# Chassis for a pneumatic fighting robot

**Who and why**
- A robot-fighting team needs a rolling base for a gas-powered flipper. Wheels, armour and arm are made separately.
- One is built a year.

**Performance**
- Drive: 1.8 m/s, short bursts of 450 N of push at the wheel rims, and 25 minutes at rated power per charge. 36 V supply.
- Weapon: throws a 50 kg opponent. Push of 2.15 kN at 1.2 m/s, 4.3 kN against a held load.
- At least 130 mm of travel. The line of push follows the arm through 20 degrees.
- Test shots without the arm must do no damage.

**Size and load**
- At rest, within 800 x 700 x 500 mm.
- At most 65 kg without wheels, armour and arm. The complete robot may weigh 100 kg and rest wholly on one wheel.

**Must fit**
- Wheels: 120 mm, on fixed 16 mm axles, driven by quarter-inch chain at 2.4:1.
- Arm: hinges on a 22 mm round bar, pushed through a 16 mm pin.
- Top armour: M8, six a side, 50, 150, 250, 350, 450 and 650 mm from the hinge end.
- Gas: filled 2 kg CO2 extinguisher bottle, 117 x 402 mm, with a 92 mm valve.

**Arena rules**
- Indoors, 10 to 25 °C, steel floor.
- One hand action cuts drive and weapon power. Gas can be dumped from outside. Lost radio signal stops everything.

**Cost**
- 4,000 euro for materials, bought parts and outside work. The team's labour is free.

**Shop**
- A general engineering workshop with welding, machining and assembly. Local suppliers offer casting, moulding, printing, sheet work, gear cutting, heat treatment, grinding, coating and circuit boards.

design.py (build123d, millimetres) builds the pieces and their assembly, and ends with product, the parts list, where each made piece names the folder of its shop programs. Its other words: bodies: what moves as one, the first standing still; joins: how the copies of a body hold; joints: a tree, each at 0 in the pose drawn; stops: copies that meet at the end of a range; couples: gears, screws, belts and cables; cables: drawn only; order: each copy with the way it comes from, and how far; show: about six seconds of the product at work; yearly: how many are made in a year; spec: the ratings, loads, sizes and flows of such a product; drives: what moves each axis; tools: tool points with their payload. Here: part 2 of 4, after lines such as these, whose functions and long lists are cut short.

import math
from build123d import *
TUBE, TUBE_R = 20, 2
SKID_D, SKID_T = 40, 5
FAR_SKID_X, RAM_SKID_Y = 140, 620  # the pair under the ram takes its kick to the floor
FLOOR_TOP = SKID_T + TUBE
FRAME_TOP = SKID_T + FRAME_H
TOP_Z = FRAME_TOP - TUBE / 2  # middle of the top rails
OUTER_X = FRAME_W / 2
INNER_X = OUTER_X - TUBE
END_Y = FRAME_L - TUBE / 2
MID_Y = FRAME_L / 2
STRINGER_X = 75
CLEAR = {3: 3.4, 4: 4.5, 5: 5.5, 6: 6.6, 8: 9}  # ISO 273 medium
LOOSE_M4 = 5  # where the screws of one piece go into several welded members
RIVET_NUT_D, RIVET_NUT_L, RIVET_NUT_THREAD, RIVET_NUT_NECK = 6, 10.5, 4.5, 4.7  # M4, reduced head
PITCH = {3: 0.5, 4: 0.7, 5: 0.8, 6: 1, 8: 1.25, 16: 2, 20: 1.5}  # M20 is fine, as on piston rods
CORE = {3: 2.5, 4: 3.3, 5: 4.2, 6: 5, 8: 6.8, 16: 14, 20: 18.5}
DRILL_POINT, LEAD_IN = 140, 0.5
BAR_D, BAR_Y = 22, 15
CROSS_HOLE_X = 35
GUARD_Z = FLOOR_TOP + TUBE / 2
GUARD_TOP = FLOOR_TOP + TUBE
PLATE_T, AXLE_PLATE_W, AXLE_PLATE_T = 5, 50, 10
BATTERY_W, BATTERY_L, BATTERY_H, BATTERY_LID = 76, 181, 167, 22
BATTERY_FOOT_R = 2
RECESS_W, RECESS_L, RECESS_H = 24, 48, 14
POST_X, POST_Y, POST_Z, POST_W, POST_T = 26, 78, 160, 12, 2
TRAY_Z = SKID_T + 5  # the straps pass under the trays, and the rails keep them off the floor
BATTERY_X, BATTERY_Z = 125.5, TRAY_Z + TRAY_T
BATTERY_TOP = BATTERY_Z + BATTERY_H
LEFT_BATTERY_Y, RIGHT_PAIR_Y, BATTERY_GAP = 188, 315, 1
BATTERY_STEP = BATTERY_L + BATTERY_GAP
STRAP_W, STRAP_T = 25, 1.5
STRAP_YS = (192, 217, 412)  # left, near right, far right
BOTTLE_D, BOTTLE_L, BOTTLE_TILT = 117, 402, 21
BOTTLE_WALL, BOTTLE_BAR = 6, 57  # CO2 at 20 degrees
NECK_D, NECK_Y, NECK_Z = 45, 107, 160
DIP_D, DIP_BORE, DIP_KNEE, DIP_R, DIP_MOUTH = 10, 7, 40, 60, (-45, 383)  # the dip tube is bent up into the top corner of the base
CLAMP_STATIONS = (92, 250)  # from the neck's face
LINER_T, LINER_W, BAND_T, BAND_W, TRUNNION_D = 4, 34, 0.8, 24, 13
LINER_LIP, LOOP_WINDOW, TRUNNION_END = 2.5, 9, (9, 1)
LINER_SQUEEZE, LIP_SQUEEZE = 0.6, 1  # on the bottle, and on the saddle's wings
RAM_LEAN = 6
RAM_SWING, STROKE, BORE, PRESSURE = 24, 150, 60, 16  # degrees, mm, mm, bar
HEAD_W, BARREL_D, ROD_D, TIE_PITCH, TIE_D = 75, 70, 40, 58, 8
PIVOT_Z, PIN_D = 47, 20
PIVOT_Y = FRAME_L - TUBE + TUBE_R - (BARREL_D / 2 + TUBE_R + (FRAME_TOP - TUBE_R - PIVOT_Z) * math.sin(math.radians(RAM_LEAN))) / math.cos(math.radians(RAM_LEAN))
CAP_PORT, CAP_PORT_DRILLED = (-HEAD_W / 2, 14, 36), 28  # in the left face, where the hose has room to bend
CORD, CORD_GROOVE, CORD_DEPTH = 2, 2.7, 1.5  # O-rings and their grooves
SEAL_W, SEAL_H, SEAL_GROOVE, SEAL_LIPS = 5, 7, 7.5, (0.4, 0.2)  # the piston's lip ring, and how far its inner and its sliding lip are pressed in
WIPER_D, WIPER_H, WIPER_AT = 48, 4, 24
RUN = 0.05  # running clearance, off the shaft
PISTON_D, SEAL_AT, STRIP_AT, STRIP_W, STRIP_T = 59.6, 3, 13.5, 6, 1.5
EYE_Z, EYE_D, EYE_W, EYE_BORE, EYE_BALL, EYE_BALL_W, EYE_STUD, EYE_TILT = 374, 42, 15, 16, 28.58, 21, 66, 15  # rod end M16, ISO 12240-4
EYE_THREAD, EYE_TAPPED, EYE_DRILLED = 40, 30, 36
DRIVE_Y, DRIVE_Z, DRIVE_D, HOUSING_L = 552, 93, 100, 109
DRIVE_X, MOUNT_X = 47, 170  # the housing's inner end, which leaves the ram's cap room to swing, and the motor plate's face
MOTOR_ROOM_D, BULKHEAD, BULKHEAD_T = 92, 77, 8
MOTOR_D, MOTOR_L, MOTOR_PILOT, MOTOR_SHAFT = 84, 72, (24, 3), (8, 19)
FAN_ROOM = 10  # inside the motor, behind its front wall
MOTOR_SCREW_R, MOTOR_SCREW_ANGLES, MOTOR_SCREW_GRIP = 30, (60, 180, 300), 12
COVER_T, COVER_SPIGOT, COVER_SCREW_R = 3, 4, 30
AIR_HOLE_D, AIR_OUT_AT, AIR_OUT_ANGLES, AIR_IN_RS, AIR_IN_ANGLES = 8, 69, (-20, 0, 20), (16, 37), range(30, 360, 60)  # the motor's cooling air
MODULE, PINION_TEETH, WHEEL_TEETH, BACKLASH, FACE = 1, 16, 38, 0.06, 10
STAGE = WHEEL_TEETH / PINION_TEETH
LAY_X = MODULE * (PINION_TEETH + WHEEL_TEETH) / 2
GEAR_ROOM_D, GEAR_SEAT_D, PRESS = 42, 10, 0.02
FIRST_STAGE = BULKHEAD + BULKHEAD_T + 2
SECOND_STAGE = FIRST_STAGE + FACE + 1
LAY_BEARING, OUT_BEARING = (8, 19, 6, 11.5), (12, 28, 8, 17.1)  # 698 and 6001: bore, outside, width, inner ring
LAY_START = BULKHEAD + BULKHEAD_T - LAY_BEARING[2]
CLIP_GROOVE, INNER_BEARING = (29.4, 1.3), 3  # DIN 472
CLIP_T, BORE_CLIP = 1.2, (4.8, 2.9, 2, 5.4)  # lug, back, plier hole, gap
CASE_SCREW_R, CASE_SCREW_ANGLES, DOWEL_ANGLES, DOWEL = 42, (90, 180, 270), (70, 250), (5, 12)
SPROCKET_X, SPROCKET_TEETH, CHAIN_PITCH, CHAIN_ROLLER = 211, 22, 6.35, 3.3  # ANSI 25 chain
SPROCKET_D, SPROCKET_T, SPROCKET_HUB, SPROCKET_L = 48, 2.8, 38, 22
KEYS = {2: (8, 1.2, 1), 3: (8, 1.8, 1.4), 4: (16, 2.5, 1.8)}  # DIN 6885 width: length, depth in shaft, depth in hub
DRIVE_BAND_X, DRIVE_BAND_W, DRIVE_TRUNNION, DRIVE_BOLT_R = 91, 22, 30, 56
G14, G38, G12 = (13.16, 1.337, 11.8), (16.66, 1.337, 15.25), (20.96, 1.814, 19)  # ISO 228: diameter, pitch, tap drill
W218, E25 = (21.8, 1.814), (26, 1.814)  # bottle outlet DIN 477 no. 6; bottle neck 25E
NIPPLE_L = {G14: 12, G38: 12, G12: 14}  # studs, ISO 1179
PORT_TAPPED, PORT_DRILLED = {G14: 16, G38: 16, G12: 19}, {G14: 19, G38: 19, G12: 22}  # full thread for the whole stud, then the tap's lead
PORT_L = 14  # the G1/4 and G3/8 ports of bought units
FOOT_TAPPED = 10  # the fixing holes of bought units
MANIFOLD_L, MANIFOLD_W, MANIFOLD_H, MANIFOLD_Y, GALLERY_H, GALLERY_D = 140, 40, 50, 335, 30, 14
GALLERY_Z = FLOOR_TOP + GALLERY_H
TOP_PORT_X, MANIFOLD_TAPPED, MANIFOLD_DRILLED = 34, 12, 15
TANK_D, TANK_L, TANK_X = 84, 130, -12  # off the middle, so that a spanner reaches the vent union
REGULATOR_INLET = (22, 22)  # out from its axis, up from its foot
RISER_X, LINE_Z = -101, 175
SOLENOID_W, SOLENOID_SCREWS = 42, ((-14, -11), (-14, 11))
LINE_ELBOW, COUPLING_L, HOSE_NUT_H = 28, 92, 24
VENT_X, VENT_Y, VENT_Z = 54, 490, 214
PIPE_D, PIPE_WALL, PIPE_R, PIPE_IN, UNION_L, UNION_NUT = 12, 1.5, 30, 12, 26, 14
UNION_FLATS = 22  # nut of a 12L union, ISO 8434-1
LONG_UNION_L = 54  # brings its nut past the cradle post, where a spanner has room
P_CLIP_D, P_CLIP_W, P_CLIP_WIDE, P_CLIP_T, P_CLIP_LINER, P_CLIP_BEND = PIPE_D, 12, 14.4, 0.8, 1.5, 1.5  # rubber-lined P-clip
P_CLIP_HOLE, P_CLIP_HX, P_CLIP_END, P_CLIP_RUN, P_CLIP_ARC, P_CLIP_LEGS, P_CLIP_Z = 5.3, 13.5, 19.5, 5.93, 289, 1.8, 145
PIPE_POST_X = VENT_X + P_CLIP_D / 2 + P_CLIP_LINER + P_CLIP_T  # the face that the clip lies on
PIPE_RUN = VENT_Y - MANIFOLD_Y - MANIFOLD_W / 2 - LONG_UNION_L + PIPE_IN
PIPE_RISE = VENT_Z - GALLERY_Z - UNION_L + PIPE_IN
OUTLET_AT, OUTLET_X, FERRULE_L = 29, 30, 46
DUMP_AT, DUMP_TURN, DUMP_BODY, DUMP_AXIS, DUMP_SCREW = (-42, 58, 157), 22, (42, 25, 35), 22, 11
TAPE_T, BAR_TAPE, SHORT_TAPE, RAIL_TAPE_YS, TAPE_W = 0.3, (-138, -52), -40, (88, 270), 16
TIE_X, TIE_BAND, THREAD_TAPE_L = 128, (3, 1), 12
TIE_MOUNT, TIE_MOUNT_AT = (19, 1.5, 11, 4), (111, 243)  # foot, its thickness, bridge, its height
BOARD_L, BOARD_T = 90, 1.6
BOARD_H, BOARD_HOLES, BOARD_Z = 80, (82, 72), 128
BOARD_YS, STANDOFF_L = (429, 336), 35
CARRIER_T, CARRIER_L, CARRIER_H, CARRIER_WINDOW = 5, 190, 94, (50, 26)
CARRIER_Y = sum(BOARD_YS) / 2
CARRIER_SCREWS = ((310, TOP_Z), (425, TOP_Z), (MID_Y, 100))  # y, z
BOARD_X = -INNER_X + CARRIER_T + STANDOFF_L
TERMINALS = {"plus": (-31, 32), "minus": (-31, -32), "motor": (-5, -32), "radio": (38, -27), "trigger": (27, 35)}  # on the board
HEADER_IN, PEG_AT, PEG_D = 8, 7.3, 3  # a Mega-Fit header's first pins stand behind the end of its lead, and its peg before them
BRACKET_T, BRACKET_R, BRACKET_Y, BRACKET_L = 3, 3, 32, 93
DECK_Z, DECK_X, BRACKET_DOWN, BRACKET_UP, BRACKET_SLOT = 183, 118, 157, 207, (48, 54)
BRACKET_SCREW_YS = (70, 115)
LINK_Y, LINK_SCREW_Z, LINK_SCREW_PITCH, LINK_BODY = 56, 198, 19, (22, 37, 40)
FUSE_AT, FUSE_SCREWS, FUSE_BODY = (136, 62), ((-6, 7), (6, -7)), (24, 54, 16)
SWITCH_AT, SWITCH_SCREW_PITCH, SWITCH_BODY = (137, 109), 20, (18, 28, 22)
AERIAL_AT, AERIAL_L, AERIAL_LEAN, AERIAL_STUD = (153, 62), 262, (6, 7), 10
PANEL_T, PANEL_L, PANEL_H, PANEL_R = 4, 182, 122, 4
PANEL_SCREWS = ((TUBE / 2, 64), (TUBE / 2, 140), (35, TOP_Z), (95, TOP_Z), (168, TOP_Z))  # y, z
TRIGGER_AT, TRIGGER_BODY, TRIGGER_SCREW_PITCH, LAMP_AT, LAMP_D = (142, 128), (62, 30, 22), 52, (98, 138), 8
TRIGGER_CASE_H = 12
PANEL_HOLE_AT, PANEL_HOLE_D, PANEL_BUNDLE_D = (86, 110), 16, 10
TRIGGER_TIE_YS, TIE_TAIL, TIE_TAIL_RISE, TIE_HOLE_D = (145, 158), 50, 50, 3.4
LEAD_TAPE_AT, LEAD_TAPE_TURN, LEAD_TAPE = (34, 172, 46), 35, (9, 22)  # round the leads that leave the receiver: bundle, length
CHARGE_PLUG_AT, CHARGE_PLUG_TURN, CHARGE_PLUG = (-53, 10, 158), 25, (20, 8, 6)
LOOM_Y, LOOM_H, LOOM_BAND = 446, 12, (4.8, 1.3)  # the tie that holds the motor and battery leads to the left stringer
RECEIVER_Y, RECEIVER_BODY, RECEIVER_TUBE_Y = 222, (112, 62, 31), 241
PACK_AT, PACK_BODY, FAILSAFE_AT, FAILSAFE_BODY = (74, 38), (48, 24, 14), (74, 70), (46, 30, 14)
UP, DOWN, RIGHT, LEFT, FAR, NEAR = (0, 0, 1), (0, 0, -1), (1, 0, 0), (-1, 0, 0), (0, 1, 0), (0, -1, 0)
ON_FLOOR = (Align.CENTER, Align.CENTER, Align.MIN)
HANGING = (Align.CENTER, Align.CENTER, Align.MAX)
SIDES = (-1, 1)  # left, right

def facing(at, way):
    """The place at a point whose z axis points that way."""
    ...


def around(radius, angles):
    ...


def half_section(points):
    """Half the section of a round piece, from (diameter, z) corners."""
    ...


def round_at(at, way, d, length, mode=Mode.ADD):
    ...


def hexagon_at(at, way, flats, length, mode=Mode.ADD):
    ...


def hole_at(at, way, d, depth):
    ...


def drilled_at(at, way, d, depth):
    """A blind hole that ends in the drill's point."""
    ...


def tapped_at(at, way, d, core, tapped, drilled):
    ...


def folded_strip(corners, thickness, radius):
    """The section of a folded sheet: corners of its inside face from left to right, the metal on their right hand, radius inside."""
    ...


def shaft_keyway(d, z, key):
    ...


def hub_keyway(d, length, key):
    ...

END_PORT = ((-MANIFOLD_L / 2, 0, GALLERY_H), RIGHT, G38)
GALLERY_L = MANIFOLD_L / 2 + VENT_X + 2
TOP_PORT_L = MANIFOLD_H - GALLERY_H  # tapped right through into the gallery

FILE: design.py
TOP_PORTS = [((s * TOP_PORT_X, 0, MANIFOLD_H), DOWN, G14) for s in SIDES]
REAR_PORTS = [((TANK_X, MANIFOLD_W / 2, GALLERY_H), NEAR, G12), ((VENT_X, MANIFOLD_W / 2, GALLERY_H), NEAR, G14)]


def make_manifold():
    with BuildPart() as manifold:
        Box(MANIFOLD_L, MANIFOLD_W, MANIFOLD_H, align=ON_FLOOR)
        drilled_at(END_PORT[0], RIGHT, GALLERY_D, GALLERY_L)
        for at, way, size in [END_PORT, *REAR_PORTS]:
            tapped_at(at, way, size[0], size[2], PORT_TAPPED[size], PORT_DRILLED[size])
        for at, way, size in TOP_PORTS:
            hole_at(at, way, size[0], TOP_PORT_L)
        for side in SIDES:
            tapped_at((side * CROSS_HOLE_X, 0, 0), UP, 5, CORE[5], MANIFOLD_TAPPED, MANIFOLD_DRILLED)
    return manifold.part


def make_vent_pipe():
    with BuildPart() as pipe:
        with BuildLine(Plane.YZ):
            FilletPolyline((0, 0), (PIPE_RUN, 0), (PIPE_RUN, PIPE_RISE), radius=PIPE_R)
        with BuildSketch(Plane.XZ):
            Circle(PIPE_D / 2)
            Circle(PIPE_D / 2 - PIPE_WALL, mode=Mode.SUBTRACT)
        sweep()
    return pipe.part


BOARD_R, BOARD_HOLE_D = 2, 3.2
BOARD_HOLE_PLACES = [(a * BOARD_HOLES[0] / 2, b * BOARD_HOLES[1] / 2) for a in SIDES for b in SIDES]
PEG_PLACES = [(u, v + math.copysign(1, v) * (PEG_AT - HEADER_IN)) for u, v in (TERMINALS[name] for name in ("plus", "minus", "motor"))]


def make_controller_board():
    with BuildPart() as board:
        with BuildSketch():
            RectangleRounded(BOARD_L, BOARD_H, BOARD_R)
            with Locations(*BOARD_HOLE_PLACES):
                Circle(BOARD_HOLE_D / 2, mode=Mode.SUBTRACT)
            with Locations(*PEG_PLACES):
                Circle(PEG_D / 2, mode=Mode.SUBTRACT)
        extrude(amount=BOARD_T)
    return board.part


CARRIER_Z, CARRIER_SINK = FRAME_TOP - CARRIER_H / 2, 6.9
CARRIER_HOLES = [(y - CARRIER_Y, z - CARRIER_Z) for y, z in CARRIER_SCREWS]
CARRIER_STANDOFFS = [(y + u - CARRIER_Y, BOARD_Z + v - CARRIER_Z) for y in BOARD_YS for u, v in BOARD_HOLE_PLACES]
CARRIER_WINDOWS = [(y - CARRIER_Y, BOARD_Z - CARRIER_Z) for y in BOARD_YS]


def make_board_carrier():  # screwed from outside the frame, it lifts out with both boards
    with BuildPart() as carrier:
        with BuildSketch():
            RectangleRounded(CARRIER_L, CARRIER_H, PANEL_R)
            with Locations(*CARRIER_WINDOWS):
                SlotOverall(*CARRIER_WINDOW, mode=Mode.SUBTRACT)
        extrude(amount=CARRIER_T)
        with Locations(*CARRIER_HOLES):
            Hole(4 / 2)
        with Locations(*[facing((x, y, 0), DOWN) for x, y in CARRIER_STANDOFFS]):
            CounterSinkHole(CLEAR[3] / 2, CARRIER_SINK / 2, counter_sink_angle=90)
    return carrier.part


# the bracket's origin is the near left corner of its deck's top face
BRACKET_W, BRACKET_RISE, BRACKET_DROP = INNER_X - DECK_X, BRACKET_UP - DECK_Z, DECK_Z - BRACKET_DOWN
BRACKET_NOSE = 10  # height of the far flange at its near end
FUSE_HOLES = [(FUSE_AT[0] + u, FUSE_AT[1] + v) for u, v in FUSE_SCREWS]
SWITCH_HOLES = [(SWITCH_AT[0], SWITCH_AT[1] + s * SWITCH_SCREW_PITCH / 2) for s in SIDES]
LINK_HOLE_YS = [LINK_Y + s * LINK_SCREW_PITCH / 2 for s in SIDES]
DECK_HOLES = [(x - DECK_X, y - BRACKET_Y, CLEAR[d]) for places, d in ((FUSE_HOLES + [AERIAL_AT], 4), (SWITCH_HOLES, 3), ([SWITCH_AT], 8)) for x, y in places]


def make_link_bracket():
    with BuildPart() as bracket:
        with BuildSketch(Plane.XZ):
            add(folded_strip([(BRACKET_T, BRACKET_RISE), (BRACKET_T, 0), (BRACKET_W, 0), (BRACKET_W, -BRACKET_DROP)], BRACKET_T, BRACKET_R))
        extrude(amount=-BRACKET_L)
        with BuildSketch(Plane.YZ):
            Polygon((BRACKET_SLOT[0], BRACKET_RISE), (BRACKET_SLOT[0], BRACKET_NOSE), (BRACKET_SLOT[1], BRACKET_NOSE), (BRACKET_L, BRACKET_RISE), align=None)
            with Locations(*[(y - BRACKET_Y, LINK_SCREW_Z - DECK_Z) for y in LINK_HOLE_YS]):
                Circle(CLEAR[3] / 2)
        extrude(amount=BRACKET_T, mode=Mode.SUBTRACT)
        for x, y, d in DECK_HOLES:
            hole_at((x, y, 0), DOWN, d, BRACKET_T)
        for y in BRACKET_SCREW_YS:
            hole_at((BRACKET_W, y - BRACKET_Y, TOP_Z - DECK_Z), LEFT, CLEAR[4], BRACKET_T)
    return bracket.part


# the panel's origin is its near top corner
TRIGGER_HOLES = [(TRIGGER_AT[0] + s * TRIGGER_SCREW_PITCH / 2, TRIGGER_AT[1]) for s in SIDES]
TIE_HOLES = [(y, TRIGGER_AT[1] + s * (TRIGGER_BODY[1] + TIE_BAND[1]) / 2) for y in TRIGGER_TIE_YS for s in SIDES]
PANEL_HOLES = [(d, [(y, z - FRAME_TOP) for y, z in places]) for d, places in ((CLEAR[3], TRIGGER_HOLES), (TIE_HOLE_D, TIE_HOLES), (LOOSE_M4, PANEL_SCREWS), (LAMP_D + 0.2, [LAMP_AT]), (PANEL_HOLE_D, [PANEL_HOLE_AT]))]


def make_side_panel():
    with BuildPart() as panel:
        with BuildSketch():
            RectangleRounded(PANEL_L, PANEL_H, PANEL_R, align=(Align.MIN, Align.MAX))
            for d, places in PANEL_HOLES:
                with Locations(*places):
                    Circle(d / 2, mode=Mode.SUBTRACT)
        extrude(amount=PANEL_T)
    return panel.part


# ================================================================ bought: fasteners, bearings, seals
HEXAGONS = {4: (7, 3.2), 5: (8, 4.7), 6: (10, 5.2), 8: (13, 6.8), 16: (27, 13)}  # thread: flats, nut height
LOCK_NUT_H = {4: 5, 5: 6.2, 6: 7}
KEY_SIZES = {3: 2, 4: 2.5, 5: 3, 6: 4, 8: 5}


def make_cap_screw(d, length):
    head = {3: 5.5, 4: 7, 5: 8.5, 6: 10, 8: 13}[d]
    with BuildPart() as screw:
        revolve(half_section([(0, -length), (0.8 * d, -length), (d, 0.1 * d - length), (d, 0), (head, 0), (head, 0.9 * d), (0.9 * head, d), (0, d)]), Axis.Z)
        hexagon_at((0, 0, d), DOWN, KEY_SIZES[d] + 1, 0.55 * d, Mode.SUBTRACT)
    return screw.part


def make_button_screw(d, length):
    with BuildPart() as screw:
        revolve(half_section([(0, -length), (d, -length), (d, 0), (1.9 * d, 0), (1.9 * d, 0.1 * d), (1.5 * d, 0.35 * d), (0.8 * d, 0.55 * d), (0, 0.55 * d)]), Axis.Z)
        hexagon_at((0, 0, 0.55 * d), DOWN, KEY_SIZES[d], 0.35 * d, Mode.SUBTRACT)
    return screw.part


def make_sunk_screw(d, length):
    with BuildPart() as screw:
        revolve(half_section([(0, -length), (d, -length), (d, -0.62 * d), (2.24 * d, 0), (0, 0)]), Axis.Z)
        hexagon_at((0, 0, 0), DOWN, KEY_SIZES[d], 0.4 * d, Mode.SUBTRACT)
    return screw.part


def make_set_screw(d, length):
    with BuildPart() as screw:
        revolve(half_section([(0, -length), (0.76 * d, -length), (d, 0.12 * d - length), (d, 0), (0, 0)]), Axis.Z)
        hexagon_at((0, 0, 0), DOWN, d / 2, 0.6 * d, Mode.SUBTRACT)
    return screw.part


def chamfered_hexagon(flats, height):
    edge = 0.06 * flats
    with BuildPart() as prism:
        hexagon_at((0, 0, 0), UP, flats, height)
        revolve(half_section([(0, 0), (0.98 * flats, 0), (1.2 * flats, edge), (1.2 * flats, height - edge), (0.98 * flats, height), (0, height)]), Axis.Z, mode=Mode.INTERSECT)
    return prism.part


def union_nut_at(at, way, flats, length):
    with Locations(facing(at, way)):
        add(chamfered_hexagon(flats, length))


def make_hex_bolt(d, length):
    with BuildPart() as bolt:
        union_nut_at((0, 0, 0), UP, HEXAGONS[d][0], {5: 3.5, 6: 4}[d])
        round_at((0, 0, 0), DOWN, d, length)
    return bolt.part


def make_nut(d):
    with BuildPart() as nut:
        union_nut_at((0, 0, 0), UP, *HEXAGONS[d])
        Hole(d / 2)
    return nut.part


def make_lock_nut(d):
    flats, height = HEXAGONS[d]
    with BuildPart() as nut:
        union_nut_at((0, 0, 0), UP, flats, height)
        with Locations((0, 0, height)):
            Cone(0.47 * flats, 0.4 * flats, LOCK_NUT_H[d] - height, align=ON_FLOOR)
        Hole(d / 2)
    return nut.part


def make_rivet_nut():  # without the collar that setting folds up behind the wall
    neck_end = RIVET_NUT_THREAD - RIVET_NUT_L
    with BuildPart() as nut:
        revolve(half_section([(RIVET_NUT_NECK, 0), (RIVET_NUT_D + 1.8 * LEAD_IN, 0), (RIVET_NUT_D, -LEAD_IN), (RIVET_NUT_D, -RIVET_NUT_L), (4, -RIVET_NUT_L), (4, neck_end), (RIVET_NUT_NECK, neck_end)]), Axis.Z)
    return nut.part


def make_ring(bore, outside, height):
    with BuildPart() as ring:
        Cylinder(outside / 2, height, align=ON_FLOOR)
        Hole(bore / 2)
    return ring.part


def make_inner_ring(bearing):
    return make_ring(bearing[0], bearing[3], bearing[2])


def make_outer_ring(bearing):
    return make_ring(bearing[3] + 0.6, bearing[1], bearing[2])


def make_dowel():
    with BuildPart() as dowel:
        Cylinder(DOWEL[0] / 2, DOWEL[1], align=ON_FLOOR)
        chamfer(dowel.edges().filter_by(GeomType.CIRCLE), LEAD_IN)
    return dowel.part


def make_key(width):
    with BuildPart() as key:
        with BuildSketch():
            SlotOverall(KEYS[width][0], width)
        extrude(amount=width)
    return key.part


def make_bore_circlip():
    """DIN 472, sprung into its groove; the gap is at -y."""
    lug, back, hole, gap = BORE_CLIP
    outer = CLIP_GROOVE[0] / 2
    reach, aside = outer - lug + hole, gap / 2 + hole
    turn = math.asin(aside / reach)
    with BuildPart() as clip:
        with BuildSketch() as flat:
            Circle(outer + back)
            with Locations((0, -0.2 * back)):
                Circle(outer - 0.8 * back, mode=Mode.SUBTRACT)
            with Locations(Rot(0, 0, math.degrees(turn))), Locations((-gap / 4, -outer)):
                Rectangle(2 * hole + gap / 2, 2 * lug)
            mirror(about=Plane.YZ)
            Circle(outer, mode=Mode.INTERSECT)
            Rectangle(gap, 2 * outer, align=(Align.CENTER, Align.MAX), mode=Mode.SUBTRACT)
            fillet(flat.vertices(), 0.2 * back)
            with Locations(*[(s * aside, -reach * math.cos(turn)) for s in SIDES]):
                Circle(hole / 2, mode=Mode.SUBTRACT)
        extrude(amount=CLIP_T)
    return clip.part


def make_o_ring(bore):
    with BuildPart() as ring:
        Torus((bore + CORD) / 2, CORD / 2)
    return ring.part


def make_u_cup(bore):
    """Heel on z = 0, lips open toward +z."""
    inner, outer = (lip / SEAL_W for lip in SEAL_LIPS)
    shape = [(0.5, 0.55), (0.3, 1), (0.08, 1), (-inner, 0.82), (0.04, 0), (0.96, 0), (1 + outer, 0.82), (0.92, 1), (0.7, 1)]
    with BuildPart() as seal:
        revolve(half_section([(bore + 2 * SEAL_W * u, SEAL_H * v) for u, v in shape]), Axis.Z)
    return seal.part


def slit_ring(bore, outside, height, gap):
    """Open toward +y."""
    with BuildPart() as ring:
        add(make_ring(bore, outside, height))
        Box(gap, outside, height, align=(Align.CENTER, Align.MIN, Align.MIN), mode=Mode.SUBTRACT)
    return ring.part


def make_wear_strip():
    return slit_ring(BORE - 2 * STRIP_T, BORE - RUN, STRIP_W, 2)


def make_wiper():
    with BuildPart() as wiper:
        revolve(half_section([(ROD_D + 2, 0), (WIPER_D, 0), (WIPER_D, WIPER_H), (ROD_D, WIPER_H), (ROD_D, WIPER_H - 1)]), Axis.Z)
    return wiper.part

def make_rod_end():
    """The ball's centre is the origin, its bore runs along y."""
    neck, pitch = -(EYE_BALL + EYE_D) / 4, PITCH[EYE_BORE]
    with BuildPart() as body:
        with Locations(facing((0, 0, 0), FAR)):
            Cylinder(EYE_D / 2, EYE_W)
        fillet(body.edges().filter_by(GeomType.CIRCLE), 0.15 * EYE_W)
        revolve(half_section([(0, neck), (1.16 * EYE_BORE, neck), (1.12 * EYE_BORE, -EYE_D / 2 - pitch), (EYE_BORE, EYE_THREAD - EYE_STUD), (EYE_BORE, pitch - EYE_STUD), (EYE_BORE - 1.4 * pitch, -EYE_STUD), (0, -EYE_STUD)]), Axis.Z)
        for side in SIDES:
            hole_at((0, side * EYE_W / 2, 0), (0, -side, 0), 0.7 * EYE_BALL + 0.3 * EYE_D, 0.05 * EYE_W)
        Sphere(EYE_BALL / 2 + 0.03, mode=Mode.SUBTRACT)
    return body.part


def make_rod_end_ball():
    with BuildPart() as ball:
        Sphere(EYE_BALL / 2)
        Box(EYE_BALL, EYE_BALL_W, EYE_BALL, mode=Mode.INTERSECT)
        hole_at((0, -EYE_BALL_W / 2, 0), FAR, EYE_BORE, EYE_BALL_W)
    return ball.part


# ================================================================ bought: drive
def make_motor():  # front face on z = 0
    with BuildPart() as motor:
        Cylinder(MOTOR_D / 2, MOTOR_L, align=HANGING)
        round_at((0, 0, 0), UP, MOTOR_PILOT[0] - RUN, MOTOR_PILOT[1])
        hole_at((0, 0, MOTOR_PILOT[1]), DOWN, MOTOR_SHAFT[0] + 0.1, MOTOR_PILOT[1] + 4)
        hole_at((0, 0, -4), DOWN, 52, MOTOR_L - 16)
        for x, y in around(MOTOR_SCREW_R, MOTOR_SCREW_ANGLES):
            hole_at((x, y, 0), DOWN, 5, 10)
        for side in SIDES:
            hole_at((side * COVER_SCREW_R, 0, -MOTOR_L), UP, 4, 10)
        for x, y in around(AIR_IN_RS[0], AIR_IN_ANGLES):  # its vents: in at the back, out round the fan
            hole_at((x, y, -MOTOR_L), UP, AIR_HOLE_D, MOTOR_L / 4)
        for x, y in around(1, AIR_OUT_ANGLES):
            hole_at((0, 0, -4 - FAN_ROOM / 2), (x, y, 0), AIR_HOLE_D, MOTOR_D)
    return motor.part


def make_armature():
    """Commutator, core, the fan's hub, and shaft."""
    with BuildPart() as rotor:
        revolve(half_section([(0, 12.1 - MOTOR_L), (24, 12.1 - MOTOR_L), (24, 22 - MOTOR_L), (51, 22 - MOTOR_L), (51, -4 - FAN_ROOM), (24, -4 - FAN_ROOM), (24, -4.1),
                              (MOTOR_SHAFT[0], -4.1), (MOTOR_SHAFT[0], MOTOR_SHAFT[1] + 1), (0, MOTOR_SHAFT[1] + 1)]), Axis.Z)
        shaft_keyway(MOTOR_SHAFT[0], FIRST_STAGE + FACE / 2 - BULKHEAD, 2)
    return rotor.part


SET_SCREW_AT = -9  # from the middle of the teeth


def make_sprocket():
    """Teeth centred on z = 0, hub toward -z, keyway on +x."""
    pitch_r = CHAIN_PITCH / 2 / math.sin(math.pi / SPROCKET_TEETH)
    seat = CHAIN_ROLLER / 2
    with BuildPart() as sprocket:
        with BuildSketch(Plane.XY.offset(-SPROCKET_T / 2)):
            Circle(SPROCKET_D / 2)
            with PolarLocations(pitch_r, SPROCKET_TEETH):
                Polygon((-seat, -0.6), (0, -seat), (3, -seat - 1.3), (3, seat + 1.3), (0, seat), (-seat, 0.6), align=None, mode=Mode.SUBTRACT)
        extrude(amount=SPROCKET_T)
        round_at((0, 0, SPROCKET_T / 2), DOWN, SPROCKET_HUB, SPROCKET_L)
        hole_at((0, 0, SPROCKET_T / 2), DOWN, OUT_BEARING[0], SPROCKET_L)
        hub_keyway(OUT_BEARING[0], SPROCKET_L, 4)
        for way in (RIGHT, FAR):
            hole_at((0, 0, SET_SCREW_AT), way, 5, SPROCKET_HUB / 2)
    return sprocket.part


def make_grommet(hole, grip):
    with BuildPart() as grommet:
        revolve(half_section([(hole - 4, 2), (hole + 2, 2), (hole + 4, 0), (hole, 0), (hole, -grip), (hole + 2, -grip), (hole - 1, -grip - 2), (hole - 4, -grip - 2)]), Axis.Z)
    return grommet.part


def make_band_clamp(radius, width, trunnion, bolt_r, boss, thread, roll=0):
    """A band round z with its draw bolt along x on the -y side, rolled by so many degrees, and a tapped boss on the +y side."""
    slant = math.degrees(math.atan2(trunnion, bolt_r) + math.acos(radius / math.hypot(trunnion, bolt_r)))
    (nx, ny), = around(1, [slant - 90])
    with BuildPart() as band:
        with BuildSketch():
            with BuildLine():
                for grow in (0, BAND_T):
                    ThreePointArc((nx * (radius + grow), ny * (radius + grow)), (0, radius + grow), (-nx * (radius + grow), ny * (radius + grow)))
                for s in SIDES:
                    Polyline((s * nx * radius, ny * radius), (s * trunnion, -bolt_r), (s * (trunnion + nx * BAND_T), ny * BAND_T - bolt_r), (s * nx * (radius + BAND_T), ny * (radius + BAND_T)))
            make_face()
            with Locations(*[(s * trunnion, -bolt_r) for s in SIDES]):
                Circle(TRUNNION_D / 2)
        extrude(amount=width / 2, both=True)
        with Locations(*[(s * trunnion, -bolt_r) for s in SIDES]):  # each loop has a window, and its trunnion's ends stand out
            Cylinder(TRUNNION_D / 2, LOOP_WINDOW, mode=Mode.SUBTRACT)
            Cylinder(TRUNNION_D / 2 - BAND_T, width)
            Cylinder(TRUNNION_END[0] / 2, width + 2 * TRUNNION_END[1])
        hole_at((-radius, -bolt_r, 0), RIGHT, CLEAR[6], 2 * radius)
        for s in SIDES:
            hole_at((s * (trunnion + TRUNNION_D / 2 - 2), -bolt_r, 0), (s, 0, 0), 16.5, radius)
        add(band.part, rotation=(0, 0, -roll), mode=Mode.REPLACE)
        round_at((0, boss, 0), NEAR, 14, boss - radius - 0.1)
        hole_at((0, boss, 0), NEAR, thread, boss - radius - BAND_T)
    return band.part


def make_liner():
    inside, outside, edge = BOTTLE_D - 2 * LINER_SQUEEZE, BOTTLE_D + 2 * LINER_T, BAND_W / 2 + 0.3
    lips = outside + 2 * LINER_LIP
    profile = half_section([(inside, -LINER_W / 2), (lips, -LINER_W / 2), (lips, -edge), (outside, -edge), (outside, edge), (lips, edge), (lips, LINER_W / 2), (inside, LINER_W / 2)])
    with BuildPart() as liner:
        revolve(profile.rotate(Axis.Z, -68), Axis.Z, 316)
    return liner.part


# ================================================================ bought: gas
def make_bottle():
    """The neck's face is z = 0."""
    r = BOTTLE_D / 2
    with BuildPart() as bottle:
        with BuildSketch(Plane.XZ) as wall:
            with BuildLine():
                Polyline((E25[0] / 2, 34), (E25[0] / 2, 0), (NECK_D / 2, 0), (NECK_D / 2, 12))
                Spline((NECK_D / 2, 12), (28, 22), (42, 35), (53, 52), (r, 80), tangents=[(0, 1), (0, 1)])
                Polyline((r, 80), (r, BOTTLE_L), (0, BOTTLE_L), (0, BOTTLE_L - 12), (r - BOTTLE_WALL, BOTTLE_L - 12), (r - BOTTLE_WALL, 80))
                TangentArc((r - BOTTLE_WALL, 80), (E25[0] / 2, 34), tangent=(0, -1))
            make_face()
            fillet(wall.vertices().sort_by_distance((r, BOTTLE_L))[0], 5)
        revolve(axis=Axis.Z)
    return bottle.part


def make_bottle_valve():
    """Screwed home in the neck. The dip tube is clocked to the outlet: with that level, on +x, its mouth is at the highest point of the vapour."""
    with BuildPart() as valve:
        revolve(half_section([(0, -84), (18, -84), (18, -70), (29, -70), (29, -46), (25, -44), (25, -13), (E25[0], -13), (E25[0], 20), (DIP_BORE, 20), (DIP_BORE, -OUTLET_AT - 4), (0, -OUTLET_AT - 4)]), Axis.Z)
        with BuildLine(Plane.YZ):
            FilletPolyline((0, 20), (0, DIP_KNEE), DIP_MOUTH, radius=DIP_R)
        with BuildSketch(Plane.XY.offset(20)):
            Circle(DIP_D / 2)
            Circle(DIP_BORE / 2, mode=Mode.SUBTRACT)
        sweep()
        union_nut_at((0, 0, -13), DOWN, 28, 13)
        with Locations((0, 0, -84)):  # the square of its spindle
            Box(8, 8, 8, align=HANGING)
        round_at((0, 0, -OUTLET_AT), RIGHT, W218[0], OUTLET_X)
        hole_at((0, 0, -OUTLET_AT), RIGHT, 7, OUTLET_X)
        hole_at((0, 0, -OUTLET_AT - 4), UP, 7, 40)
    return valve.part


def make_bottle_hose_end():
    """Union nut and ferrule along z; the seat is z = 0."""
    with BuildPart() as end:
        revolve(half_section([(W218[0], -12), (28, -12), (28, 10), (12, 10), (12, 13), (18, 13), (18, FERRULE_L - 5), (15.5, FERRULE_L - 5), (15.5, FERRULE_L - 3), (18, FERRULE_L - 3), (18, FERRULE_L - 1), (16, FERRULE_L), (7, FERRULE_L), (7, 0), (W218[0], 0)]), Axis.Z)
        union_nut_at((0, 0, 1), UP, 30, 10)
        hole_at((0, 0, 0), UP, 7, FERRULE_L)
    return end.part


def stud_at(at, way, thread):
    """A fitting's male thread."""
    round_at(at, way, thread[0], NIPPLE_L[thread])


def make_regulator():
    out, up = REGULATOR_INLET
    with BuildPart() as regulator:
        revolve(half_section([(0, 0), (20, 0), (20, 6), (36, 8), (36, 44), (28, 50), (28, 68), (10, 70), (10, 78), (0, 78)]), Axis.Z)
        stud_at((0, 0, 0), DOWN, G14)
        round_at((0, 0, up), NEAR, 20, out)
        hole_at((0, -out, up), FAR, G14[0], PORT_L)
        hole_at((0, -out, up), FAR, 7, out)
        hole_at((0, 0, up + 4), DOWN, 7, up + 4 + NIPPLE_L[G14])
    return regulator.part


def make_hose_end():
    """G1/4 stud, hexagon and ferrule along z."""
    with BuildPart() as end:
        stud_at((0, 0, 0), DOWN, G14)
        union_nut_at((0, 0, 0), UP, 19, 9)
        round_at((0, 0, 9), UP, 16, FERRULE_L - 9)
        Hole(7 / 2)
    return end.part


def make_relief_valve():
    with BuildPart() as valve:
        stud_at((0, 0, 0), DOWN, G14)
        union_nut_at((0, 0, 0), UP, 19, 10)
        revolve(half_section([(0, 10), (17, 10), (17, 36), (12, 38), (12, 46), (0, 46)]), Axis.Z)
        hole_at((0, 0, 8), DOWN, 7, 8 + NIPPLE_L[G14])
        hole_at((-10, 0, 20), RIGHT, 5, 20)
    return valve.part


def make_buffer_tank():
    with BuildPart() as tank:
        with Locations((0, 0, 10)):
            Cylinder(TANK_D / 2, TANK_L, align=ON_FLOOR)
        fillet(tank.edges().filter_by(GeomType.CIRCLE), 26)
        offset(amount=-2.5, mode=Mode.SUBTRACT)
        union_nut_at((0, 0, 0), UP, 27, 11)
        stud_at((0, 0, 0), DOWN, G12)
        hole_at((0, 0, 16), DOWN, 13, 16 + NIPPLE_L[G12])
    return tank.part


SOLENOID_NOSE, SOLENOID_FOOT = -RISER_X - MANIFOLD_L / 2, GALLERY_H - PLATE_T
RISER_FOOT, RISER_TOP = GALLERY_Z + SOLENOID_W / 2, LINE_Z - 40


def make_solenoid_valve():
    """Inlet stud toward +x, outlet on top, exhaust below, coil toward -y"""
    half = SOLENOID_W / 2
    with BuildPart() as valve:
        with Locations((0, 0, half)):
            Box(SOLENOID_W, SOLENOID_W - 6, half + SOLENOID_FOOT, align=HANGING)
        union_nut_at((half, 0, 0), RIGHT, 22, SOLENOID_NOSE - half)
        stud_at((SOLENOID_NOSE, 0, 0), RIGHT, G38)
        with Locations((0, 3 - half - 16, 0)):
            Box(30, 32, 36)
        hole_at((0, 0, half), DOWN, G38[0], PORT_L)
        hole_at((0, 0, half), DOWN, 11, half + 5)
        hole_at((0, 0, 0), RIGHT, 11, SOLENOID_NOSE + NIPPLE_L[G38])
        hole_at((0, 0, -SOLENOID_FOOT), UP, 11, 12)
        for x, y in SOLENOID_SCREWS:
            hole_at((x, y, -SOLENOID_FOOT), UP, 5, FOOT_TAPPED)
    return valve.part


def make_riser():
    length = RISER_TOP - RISER_FOOT
    with BuildPart() as nipple:
        round_at((0, 0, 0), UP, 18, length)
        union_nut_at((0, 0, length), DOWN, 22, 9)
        stud_at((0, 0, 0), DOWN, G38)
        stud_at((0, 0, length), UP, G38)
        Hole(11 / 2)
    return nipple.part


def elbow_body(d, down, out, bore):
    """Legs toward -z and +y from the origin."""
    with BuildPart() as elbow:
        Sphere(d / 2)
        round_at((0, 0, 0), DOWN, d, down)
        round_at((0, 0, 0), FAR, d, out)
        hole_at((0, 0, 0), DOWN, bore, down)
        hole_at((0, -bore / 4, 0), FAR, bore - 0.5, out + bore)
    return elbow.part


def make_line_elbow():
    drop = LINE_Z - RISER_TOP
    with BuildPart() as elbow:
        add(elbow_body(24, drop - 14, LINE_ELBOW, 11))
        union_nut_at((0, 0, -drop), UP, 27, 15)
        union_nut_at((0, LINE_ELBOW, 0), FAR, 24, 13)
        stud_at((0, LINE_ELBOW + 13, 0), FAR, G38)
        hole_at((0, 0, -drop), UP, G38[0], PORT_L)
        hole_at((0, 0, -drop), UP, 11, drop - 14)
        hole_at((0, LINE_ELBOW, 0), FAR, 10.5, 13 + NIPPLE_L[G38])
    return elbow.part


def make_coupling():
    body = COUPLING_L - 15
    with BuildPart() as coupling:
        revolve(half_section([(0, 0), (27, 0), (27, 19), (21, 21), (21, 25), (27, 29), (27, 39), (21, 42), (21, 53), (27, 55), (27, body - 2), (20, body), (0, body)]), Axis.Z)
        union_nut_at((0, 0, body), UP, 20, 15)
        stud_at((0, 0, COUPLING_L), UP, G38)
        Hole(11 / 2)
        hole_at((0, 0, 0), UP, G38[0], PORT_L)
    return coupling.part


def make_line_hose_nut():
    with BuildPart() as nut:
        union_nut_at((0, 0, 0), UP, 25, HOSE_NUT_H)
        Hole(10 / 2)
        hole_at((0, 0, 0), UP, G38[0], PORT_L)
    return nut.part


RAM_ELBOW, RAM_ELBOW_LEAN = (22, 40), 15  # out from the port, up to the ferrule's end; degrees back from the barrel


def make_ram_elbow():
    out, up = RAM_ELBOW
    with BuildPart() as elbow:
        add(elbow_body(19, out - 8, up, 10))
        union_nut_at((0, 0, -out), UP, 22, 8)
        union_nut_at((0, 14, 0), FAR, 22, 14)
        stud_at((0, 0, -out), DOWN, G38)
        hole_at((0, 0, 9 - out), DOWN, 10, 9 + NIPPLE_L[G38])
        hole_at((0, 12, 0), FAR, 9.5, 18)
    return elbow.part


def make_pipe_union():
    with BuildPart() as union:
        stud_at((0, 0, 0), DOWN, G14)
        union_nut_at((0, 0, 0), UP, 19, 8)
        round_at((0, 0, 0), UP, 16, LONG_UNION_L)
        union_nut_at((0, 0, LONG_UNION_L), DOWN, UNION_FLATS, UNION_NUT)
        Hole(8 / 2)
        hole_at((0, 0, LONG_UNION_L), DOWN, PIPE_D, PIPE_IN)
    return union.part


def make_p_clip_band():
    r, b = P_CLIP_D / 2 + P_CLIP_LINER + P_CLIP_T / 2, P_CLIP_BEND + P_CLIP_T / 2  # to the middle of the band: the loop, the upper leg's bend
    zl, zu = r + P_CLIP_T / 2, 1.5 * P_CLIP_T + 0.2
    fall = math.asin((zl - zu - b) / (r + b))
    xb = (r + b) * math.cos(fall)
    deg = math.degrees(fall)
    with BuildPart() as band:
        with BuildLine(Plane.XZ) as path:
            Line((P_CLIP_END, P_CLIP_T / 2), (0, P_CLIP_T / 2))
            CenterArc((0, zl), r, -90, -270 - deg)
            CenterArc((xb, zu + b), b, 180 - deg, 90 + deg)
            Line((xb, zu), (P_CLIP_END, zu))
        with BuildSketch(Plane(origin=(P_CLIP_END, 0, P_CLIP_T / 2), x_dir=(0, 1, 0), z_dir=(-1, 0, 0))):
            Rectangle(P_CLIP_W, P_CLIP_T)
        sweep(path=path.line)
        with Locations((P_CLIP_HX, 0)):
            Cylinder(P_CLIP_HOLE / 2, 10, mode=Mode.SUBTRACT)
        fillet(band.edges().filter_by(Axis.Z).group_by(Axis.X)[-1], 0.4 * P_CLIP_W)  # the legs' rounded ends
    return band.part


def make_p_clip_liner():
    r = P_CLIP_D / 2 + P_CLIP_LINER  # the band's inside
    zl = r + P_CLIP_T
    with BuildPart() as liner:
        with BuildSketch(Plane.YZ) as channel:  # a channel that grips the band's edges
            with Locations((0, (P_CLIP_T + P_CLIP_LINER - 0.8) / 2)):
                Rectangle(P_CLIP_WIDE, P_CLIP_T + P_CLIP_LINER + 0.8)
            with Locations((0, P_CLIP_T / 2)):
                Rectangle(P_CLIP_W + 0.1, P_CLIP_T + 0.1, mode=Mode.SUBTRACT)
            with Locations((0, -0.5)):
                Rectangle(P_CLIP_W - 4, 1.2, mode=Mode.SUBTRACT)
        extrude(amount=P_CLIP_RUN)
        revolve(channel.sketch, axis=Axis((0, 0, zl), (0, 1, 0)), revolution_arc=P_CLIP_ARC)
        split(bisect_by=Plane.XY)  # the screw presses the lips flat on the face below
    return liner.part


VENT_FERRULE = 76


def make_vent_elbow():
    """Takes the pipe from below; its hose leaves toward -y."""
    with BuildPart() as elbow:
        Box(22, 18, 20)
        chamfer(elbow.edges(), 2)
        union_nut_at((0, 0, -UNION_L), UP, UNION_FLATS, UNION_L - 10)
        union_nut_at((0, -9, 0), NEAR, 17, 15)
        round_at((0, -9, 0), NEAR, 10, 32)
        union_nut_at((0, -27, 0), NEAR, 14, 9)
        round_at((0, -39, 0), NEAR, 14, VENT_FERRULE - 39)
        hole_at((0, 0, -UNION_L), UP, PIPE_D, PIPE_IN)
        hole_at((0, 0, -UNION_L), UP, 8, UNION_L + 4)
        hole_at((0, 0, 0), NEAR, 6, VENT_FERRULE)
    return elbow.part


def make_dump_valve():
    """Its hose comes in on -x; the port on +x is open to the air."""
    length, width, height = DUMP_BODY
    with BuildPart() as valve:
        Box(length, width, height, align=ON_FLOOR)
        chamfer(valve.edges().filter_by(Axis.Y), 2)
        union_nut_at((length / 2, 0, DUMP_AXIS), RIGHT, 22, 18)
        hole_at((length / 2 + 18, 0, DUMP_AXIS), LEFT, G14[0], PORT_L)
        hole_at((-length / 2, 0, DUMP_AXIS), RIGHT, G14[0], PORT_L)
        round_at((0, width / 2, DUMP_AXIS), FAR, 14, 3)  # the stem, turned by a key
        hexagon_at((0, width / 2 + 3, DUMP_AXIS), FAR, 9, 8)
        round_at((12, -width / 2, 12), NEAR, 6, 5)  # stop pin
        for side in SIDES:
            hole_at((side * DUMP_SCREW, 0, 0), UP, 5, FOOT_TAPPED)
    return valve.part


# ================================================================ bought: electrics
def make_battery():
    """Its posts stand in recesses on the +x side; plus is toward +y."""
    lid = BATTERY_H - BATTERY_LID
    with BuildPart() as battery:
        with BuildSketch():
            RectangleRounded(BATTERY_W - 2, BATTERY_L - 2, 3)
        extrude(amount=lid)
        fillet(battery.faces().sort_by(Axis.Z)[0].edges(), BATTERY_FOOT_R)
        with BuildSketch(Plane.XY.offset(lid)):
            RectangleRounded(BATTERY_W, BATTERY_L, 3)
        extrude(amount=BATTERY_LID - RECESS_H)
        with BuildSketch(Plane.XY.offset(BATTERY_H - RECESS_H)):
            RectangleRounded(BATTERY_W - 2, BATTERY_L - 2, 3)
        extrude(amount=RECESS_H)
        with BuildSketch(Plane.XY.offset(BATTERY_H)):
            with GridLocations(1, BATTERY_L, 1, 2), Locations((BATTERY_W / 2, 0)):
                RectangleRounded(2 * RECESS_W, 2 * RECESS_L, 3)
        extrude(amount=-RECESS_H, mode=Mode.SUBTRACT)
        chamfer(battery.faces().sort_by(Axis.Z)[-1].edges(), 1.2)
        with Locations(*[(POST_X, s * POST_Y, BATTERY_H - RECESS_H) for s in SIDES]):
            Box(POST_W + 5, POST_W + 5, 1, align=HANGING, mode=Mode.SUBTRACT)
            Box(POST_W, POST_T, 5, align=HANGING, mode=Mode.SUBTRACT)
    return battery.part


def make_battery_post():
    """The bolt hole is the origin, along z; the post's foot lies toward -y."""
    foot = POST_Z - BATTERY_H + RECESS_H + 5
    with BuildPart() as post:
        with BuildSketch():
            with Locations((0, -foot)):
                Rectangle(POST_W, foot + 6, align=(Align.CENTER, Align.MIN))
            Circle(CLEAR[5] / 2, mode=Mode.SUBTRACT)
        extrude(amount=POST_T / 2, both=True)
    return post.part


LUG_PALM, LUG_REACH, LUG_TUBE_D = 1.7, 19, 5.5
TWIN_LUG_TUBE_D = 6  # a 10 mm2 lug takes two leads of 4 mm2


def make_cable_lug(tube_d):
    with BuildPart() as lug:
        with BuildSketch():
            Circle(9.5 / 2)
            Rectangle(LUG_REACH - 7, tube_d - 0.5, align=(Align.MIN, Align.CENTER))
            Circle(5.3 / 2, mode=Mode.SUBTRACT)
        extrude(amount=LUG_PALM)
        round_at((LUG_REACH, 0, tube_d / 2), LEFT, tube_d, 11)
    return lug.part


STRAP_IN = BATTERY_X - BATTERY_W / 2
STRAP_LOOP = [(STRAP_IN, TRAY_Z), (INNER_X - STRAP_T, TRAY_Z), (INNER_X - STRAP_T, FLOOR_TOP), (OUTER_X, FRAME_TOP - TUBE), (OUTER_X, FRAME_TOP), (INNER_X - STRAP_T, BATTERY_TOP), (STRAP_IN, BATTERY_TOP)]
TAIL = [(158, BATTERY_TOP + 3), (182, BATTERY_TOP), (205, 160), (232, 112), (258, 66), (274, GUARD_TOP + 3)]  # x, z of the loose end
TAIL_SWEEP = (0, -2, -6, -12, -18, -24)  # how far it strays toward the valve end


def make_strap(tail=False):
    """Round a battery of the right side, its tray and the top rail; it rises inside the bottom rail."""
    with BuildPart() as strap:
        with BuildSketch(Plane.XZ):
            inside = Polygon(*STRAP_LOOP, align=None)
            offset(amount=STRAP_T)
            add(inside, mode=Mode.SUBTRACT)
        extrude(amount=STRAP_W / 2, both=True)
        if tail:
            start = (TAIL[0][0] - 10, BATTERY_TOP + 1)
            path = Edge.make_spline([(x, y, z) for (x, z), y in zip([start, *TAIL], (0, *TAIL_SWEEP))])
            with BuildSketch(*[Plane(origin=path @ t, x_dir=FAR, z_dir=((path % t).X, 0, (path % t).Z)) for t in (k / 8 for k in range(9))]):
                Rectangle(STRAP_W - 0.4, STRAP_T)
            loft()
    return strap.part


def make_buckle():
    """Stands on the battery's top, astride the strap."""
    inner = STRAP_W / 2 + 0.5
    with BuildPart() as buckle:
        with BuildSketch(Plane.XZ.offset(inner), Plane.XZ.offset(-inner - 2.5)) as cheek:
            Polygon((-20, 0), (20, 0), (20, 5), (4, 13), (-8, 13), (-20, 5), align=None)
            fillet(cheek.vertices().group_by(Axis.Y)[-1], 6)
            with Locations((-2, 2.5)):
                SlotOverall(12, 2, mode=Mode.SUBTRACT)
        extrude(amount=2.5)
        with BuildSketch(Plane.XZ):  # the cam, which bites the strap, and its thumb lever
            Polygon((-2, STRAP_T), (5, STRAP_T), (7, 6), (3, 11), (-13, 11), (-13, 9), (-3, 7), align=None)
        extrude(amount=inner, both=True)
        with Locations((-5, 0, 11)):  # the thumb's hollow
            Box(11, STRAP_W - 6, 0.6, align=HANGING, mode=Mode.SUBTRACT)
        round_at((1, -inner - 3.3, 7), FAR, 3.5, 2 * inner + 6.6)  # the cam's rivet
        round_at((-17, -inner, STRAP_T + 1.5), FAR, 3, 2 * inner)
    return buckle.part


def boxed_unit(size, radius, holes=(), thread=3):
    """A small case that stands on z = 0, with tapped holes in its foot."""
    with BuildPart() as case:
        with BuildSketch():
            RectangleRounded(*size[:2], radius)
        extrude(amount=size[2])
        fillet(case.faces().sort_by(Axis.Z)[-1].edges(), radius / 2)
        for x, y in holes:
            hole_at((x, y, 0), UP, thread, FOOT_TAPPED)
    return case.part


RECEIVER_HOLES = [(s * CROSS_HOLE_X, RECEIVER_TUBE_Y - RECEIVER_Y) for s in SIDES]
SWITCH_FEET = [(0, s * SWITCH_SCREW_PITCH / 2) for s in SIDES]
TRIGGER_FEET = [(s * TRIGGER_SCREW_PITCH / 2, 0) for s in SIDES]
FUSE_FEET = [(u, -v) for u, v in FUSE_SCREWS]  # it hangs upside down


def make_receiver():
    return boxed_unit(RECEIVER_BODY, 7, RECEIVER_HOLES, 5)


def make_fuse_holder():
    return boxed_unit(FUSE_BODY, 3, FUSE_FEET, 4)


def make_radio_switch():
    with BuildPart() as switch:
        add(boxed_unit(SWITCH_BODY, 1.5, SWITCH_FEET))
        with Locations((0, 4, SWITCH_BODY[2])):
            Box(6, 6, 5, align=ON_FLOOR)
    return switch.part


def make_trigger():
    length, width, height = TRIGGER_BODY
    with BuildPart() as trigger:
        add(boxed_unit((length, width, TRIGGER_CASE_H), 2, TRIGGER_FEET))
        with Locations((-length / 2 + 18, 0, 0)):  # its relay
            Box(20, 24, height, align=ON_FLOOR)
    return trigger.part


def make_receiver_pack():
    return boxed_unit(PACK_BODY, 8)


def make_failsafe():
    return boxed_unit(FAILSAFE_BODY, 3)


LINK_TOP = LINK_SCREW_Z + 5
LINK_POLE, LINK_TAPPED = (6, 12, 20), 8
LINK_FEET = [(s * LINK_SCREW_PITCH / 2, LINK_SCREW_Z - LINK_TOP) for s in SIDES]


def make_link_socket():
    """Its mouth is z = 0; screws go into its +x face."""
    thick, width, height = LINK_BODY
    with BuildPart() as socket:
        Box(thick, width, height, align=HANGING)
        chamfer(socket.edges().filter_by(Axis.Z), 1)
        with Locations((-3, 0, 0)), GridLocations(1, width / 2, 1, 2):
            Box(*LINK_POLE, align=HANGING, mode=Mode.SUBTRACT)
        for y, z in LINK_FEET:
            hole_at((thick / 2, y, z), LEFT, 3, LINK_TAPPED)
    return socket.part


def make_link():
    thick, width, _ = LINK_BODY
    with BuildPart() as link:
        Box(thick, width, 5, align=ON_FLOOR)
        with GridLocations(1, width / 2, 1, 2):
            Box(thick - 2, 15, 14, align=ON_FLOOR)
        chamfer(link.edges().group_by(Axis.Z)[-1], 1)
        with Locations((-3, 0, 0)), GridLocations(1, width / 2, 1, 2):
            Box(LINK_POLE[0] + 2 * PRESS, LINK_POLE[1] + 2 * PRESS, LINK_POLE[2] - 1, align=HANGING)
    return link.part


def make_lamp():
    with BuildPart() as lamp:
        revolve(half_section([(0, -14), (LAMP_D, -14), (LAMP_D, 0), (10, 0), (10, 14), (7, 18), (0, 18)]), Axis.Z)
    return lamp.part


def make_lamp_nut():
    with BuildPart() as nut:
        hexagon_at((0, 0, 0), UP, 11, 2)
        Hole(LAMP_D / 2)
    return nut.part


def make_aerial():
    way = Vector(*(math.tan(math.radians(a)) for a in AERIAL_LEAN[::-1]), 1).normalized()
    with BuildPart() as aerial:
        round_at((0, 0, 0), DOWN, 4, AERIAL_STUD)
        revolve(half_section([(0, 0), (9, 0), (9, 4), (5, 12), (0, 12)]), Axis.Z)
        round_at((0, 0, 8), way, 2.4, AERIAL_L)
        with Locations(Vector(0, 0, 8) + way * AERIAL_L):
            Sphere(3.5)
    return aerial.part


def make_standoff():
    with BuildPart() as standoff:
        hexagon_at((0, 0, 0), UP, 5.5, STANDOFF_L)
        Hole(3 / 2)
    return standoff.part


def make_bar_tape(length):
    """Its ends part at the valve's tab."""
    return slit_ring(BAR_D, BAR_D + 2 * TAPE_T, length, 8)


def make_cable_tie(bundle):
    width, thick = TIE_BAND
    with BuildPart() as tie:
        add(make_ring(bundle, bundle + 2 * thick, width))
        with Locations((0, bundle / 2 + thick / 2, width / 2)):
            Box(5, 4, 5, align=(Align.CENTER, Align.MIN, Align.CENTER))
    return tie.part


def make_loom_tie():  # round a tube and the leads that lie on it
    (width, thick), half = LOOM_BAND, TUBE / 2
    with BuildPart() as tie:
        with BuildSketch(Plane.XZ):
            inside = Polygon((-half, -half), (half, -half), (half, half), (half / 2, half + LOOM_H), (-half / 2, half + LOOM_H), (-half, half), align=None)
            offset(amount=thick)
            add(inside, mode=Mode.SUBTRACT)
        extrude(amount=width / 2, both=True)
        with Locations((-half - thick / 2, 0, 0)):
            Box(5.6, 7.9, 8, align=(Align.MAX, Align.CENTER, Align.CENTER))
    return tie.part


def make_trigger_tie():
    """Round the trigger's case and through the panel, its tail uncut; the origin is on the panel's inner face."""
    (width, thick), across_case, out = TIE_BAND, TRIGGER_BODY[1], PANEL_T + TRIGGER_CASE_H
    with BuildPart() as tie:
        with BuildSketch(Plane.XZ):
            with Locations((out / 2, 0)):
                RectangleRounded(out + 2 * thick, across_case + 2 * thick, thick)
                Rectangle(out, across_case, mode=Mode.SUBTRACT)
            with Locations((out + 2.5, across_case / 2 - 2)):
                Rectangle(4, 5)
                Rectangle(TIE_TAIL, thick, TIE_TAIL_RISE, align=(Align.MIN, Align.CENTER))
        extrude(amount=width / 2, both=True)
    return tie.part


def make_tie_mount():
    foot, thick, bridge, height = TIE_MOUNT
    with BuildPart() as mount:
        with BuildSketch():
            RectangleRounded(foot, foot, 1.5)
        extrude(amount=thick)
        Box(bridge, bridge, height, align=ON_FLOOR)
        with Locations((0, 0, thick)):
            Box(TIE_BAND[0] + 2, foot, thick, align=ON_FLOOR, mode=Mode.SUBTRACT)
    return mount.part


def make_hose_tape():
    """Over the hexagon and ferrule of a hose end."""
    inside = [(22.2, 1), (22.2, 10), (16, 26), (16, FERRULE_L)]
    with BuildPart() as tape:
        revolve(half_section(inside + [(d + 2 * TAPE_T, z) for d, z in reversed(inside)]), Axis.Z)
    return tape.part


def make_charge_plug():
    """Its lead comes in at the origin."""
    length, width, height = CHARGE_PLUG
    with BuildPart() as plug:
        Box(length, width, height, align=(Align.MAX, Align.CENTER, Align.CENTER))
        chamfer(plug.edges().filter_by(Axis.X).group_by(Axis.Z)[-1], 1.2)
        for side in SIDES:
            hole_at((-length, side * width / 5, 0), RIGHT, 2, length / 3)
    return plug.part


def make_rail_tape():
    with BuildPart() as tape:
        with BuildSketch(Plane.XZ):
            RectangleRounded(TUBE + 2 * TAPE_T, TUBE + 2 * TAPE_T, TUBE_R + TAPE_T)
            RectangleRounded(TUBE, TUBE, TUBE_R, mode=Mode.SUBTRACT)
        extrude(amount=TAPE_W / 2, both=True)
    return tape.part


# ================================================================ where things stand
def laid(at, x, z=UP):
    return Location(Plane(origin=at, x_dir=x, z_dir=z))


def point(place, *at):
    return tuple(round(v, 3) for v in (place * Pos(*at)).position)


def heading(place, way):
    return tuple(round(v, 5) for v in (place * Pos(*way)).position - place.position)


BOTTLE = Pos(0, NECK_Y, NECK_Z) * Rot(BOTTLE_TILT - 90, 0, 0)  # z toward the base, y down
CLAMPS = [BOTTLE * Pos(0, 0, station) for station in CLAMP_STATIONS]
RAM = Pos(0, PIVOT_Y, PIVOT_Z) * Rot(-RAM_LEAN, 0, 0)
EYE = RAM * Pos(0, 0, EYE_Z) * Rot(0, 0, 90)
DRIVES = [laid((s * DRIVE_X, DRIVE_Y, DRIVE_Z), DOWN, (s, 0, 0)) for s in SIDES]  # z outward, x down
DRIVE_BANDS = [laid((s * DRIVE_BAND_X, DRIVE_Y, DRIVE_Z), FAR, LEFT) for s in SIDES]
SPROCKETS = [drive * Pos(0, 0, SPROCKET_X - DRIVE_X) for drive in DRIVES]

GUARD_TURNS = [Pos(0, MID_Y, GUARD_Z) * Rot(*turn) for turn in ((0, 0, 180), (180, 0, 0), (0, 180, 0), (0, 0, 0))]  # near left, near right, far left, far right
BATTERIES = [Pos(-BATTERY_X, LEFT_BATTERY_Y, BATTERY_Z), *(Pos(BATTERY_X, RIGHT_PAIR_Y + s * BATTERY_STEP / 2, BATTERY_Z) * Rot(0, 0, 180) for s in SIDES)]
POSTS = [battery * laid((POST_X, s * POST_Y, POST_Z), (-s, 0, 0), (0, s, 0)) for battery in BATTERIES for s in SIDES]  # minus, plus of each battery; z outward
LUG_TURNS = (180, 75, 180, 0, 180, 0)
TWIN_POSTS = (1, 4)  # the ends of the string, which feed both boards
CABLE_LUGS = [post * Rot(0, 180, 0) * Rot(0, 0, turn) * Pos(0, 0, POST_T / 2) for post, turn in zip(POSTS, LUG_TURNS)]
STRAPS = [Pos(0, y, 0) * Rot(0, 0, turn) for y, turn in zip(STRAP_YS, (180, 0, 0))]
MANIFOLD = Pos(0, MANIFOLD_Y, FLOOR_TOP)
REGULATOR = MANIFOLD * Pos(*TOP_PORTS[0][0])
DUMP = Pos(*DUMP_AT) * Rot(0, 0, DUMP_TURN)
HOSE_ENDS = [REGULATOR * facing((0, -REGULATOR_INLET[0], REGULATOR_INLET[1]), NEAR), DUMP * facing((-DUMP_BODY[0] / 2, 0, DUMP_AXIS), LEFT)]
OUTLET = BOTTLE * facing((OUTLET_X, 0, -OUTLET_AT), RIGHT)
LINE_Y = MANIFOLD_Y + LINE_ELBOW + 13
RAM_INLET = RAM * laid(CAP_PORT, NEAR, LEFT) * Rot(0, 0, RAM_ELBOW_LEAN) * Pos(0, 0, RAM_ELBOW[0])
CARRIER = laid((-INNER_X, CARRIER_Y, CARRIER_Z), FAR, RIGHT)
BOARDS = [laid((BOARD_X + BOARD_T, y, BOARD_Z), NEAR, LEFT) for y in BOARD_YS]
PANEL = laid((OUTER_X, 0, FRAME_TOP), FAR, RIGHT)
LINK = Pos(DECK_X - LINK_BODY[0] / 2, LINK_Y, LINK_TOP)
SKID_PLACES = [(0, TUBE / 2), *((s * x, y) for x, y in ((FAR_SKID_X, END_Y), (STRINGER_X, RAM_SKID_Y)) for s in SIDES)]
RIVET_NUTS = [*((facing((x, y, SKID_T), DOWN), member) for (x, y), member in zip(SKID_PLACES, ("Near rail-1", "Far rail-1", "Far rail-1", "Stringer-1", "Stringer-2"))),
              *((facing((INNER_X, y, TOP_Z), LEFT), "Right top rail-1") for y in BRACKET_SCREW_YS),
              *((facing((OUTER_X, y, z), RIGHT), "Right top rail-1" if z == TOP_Z else "Hinge post-2") for y, z in PANEL_SCREWS)]
SOLENOID = Pos(RISER_X, MANIFOLD_Y, GALLERY_Z)
TAPED_LEADS = Pos(*LEAD_TAPE_AT) * Rot(0, 0, LEAD_TAPE_TURN) * facing((0, 0, 0), NEAR)
CHARGER = Pos(*CHARGE_PLUG_AT) * Rot(0, 0, CHARGE_PLUG_TURN)
PIPE_CLIP = laid((PIPE_POST_X, VENT_Y, P_CLIP_Z), NEAR, LEFT)


def on_key_seat(d, z, key):
    return laid((d / 2 - KEYS[key][1], 0, z), UP, RIGHT)


def on_drives(*places):
    return [drive * place for drive in DRIVES for place in places]


HALF_TOOTH = Rot(0, 0, 180 / PINION_TEETH)
ROTOR_TURN = Rot(0, 0, 180 / PINION_TEETH * (1 - STAGE))  # meshes the pinion with the turned layshaft's wheel
ARMATURE = Pos(0, 0, BULKHEAD)
LAYSHAFT = Pos(LAY_X, 0, LAY_START) * HALF_TOOTH
OUTPUT = Pos(0, 0, SECOND_STAGE)
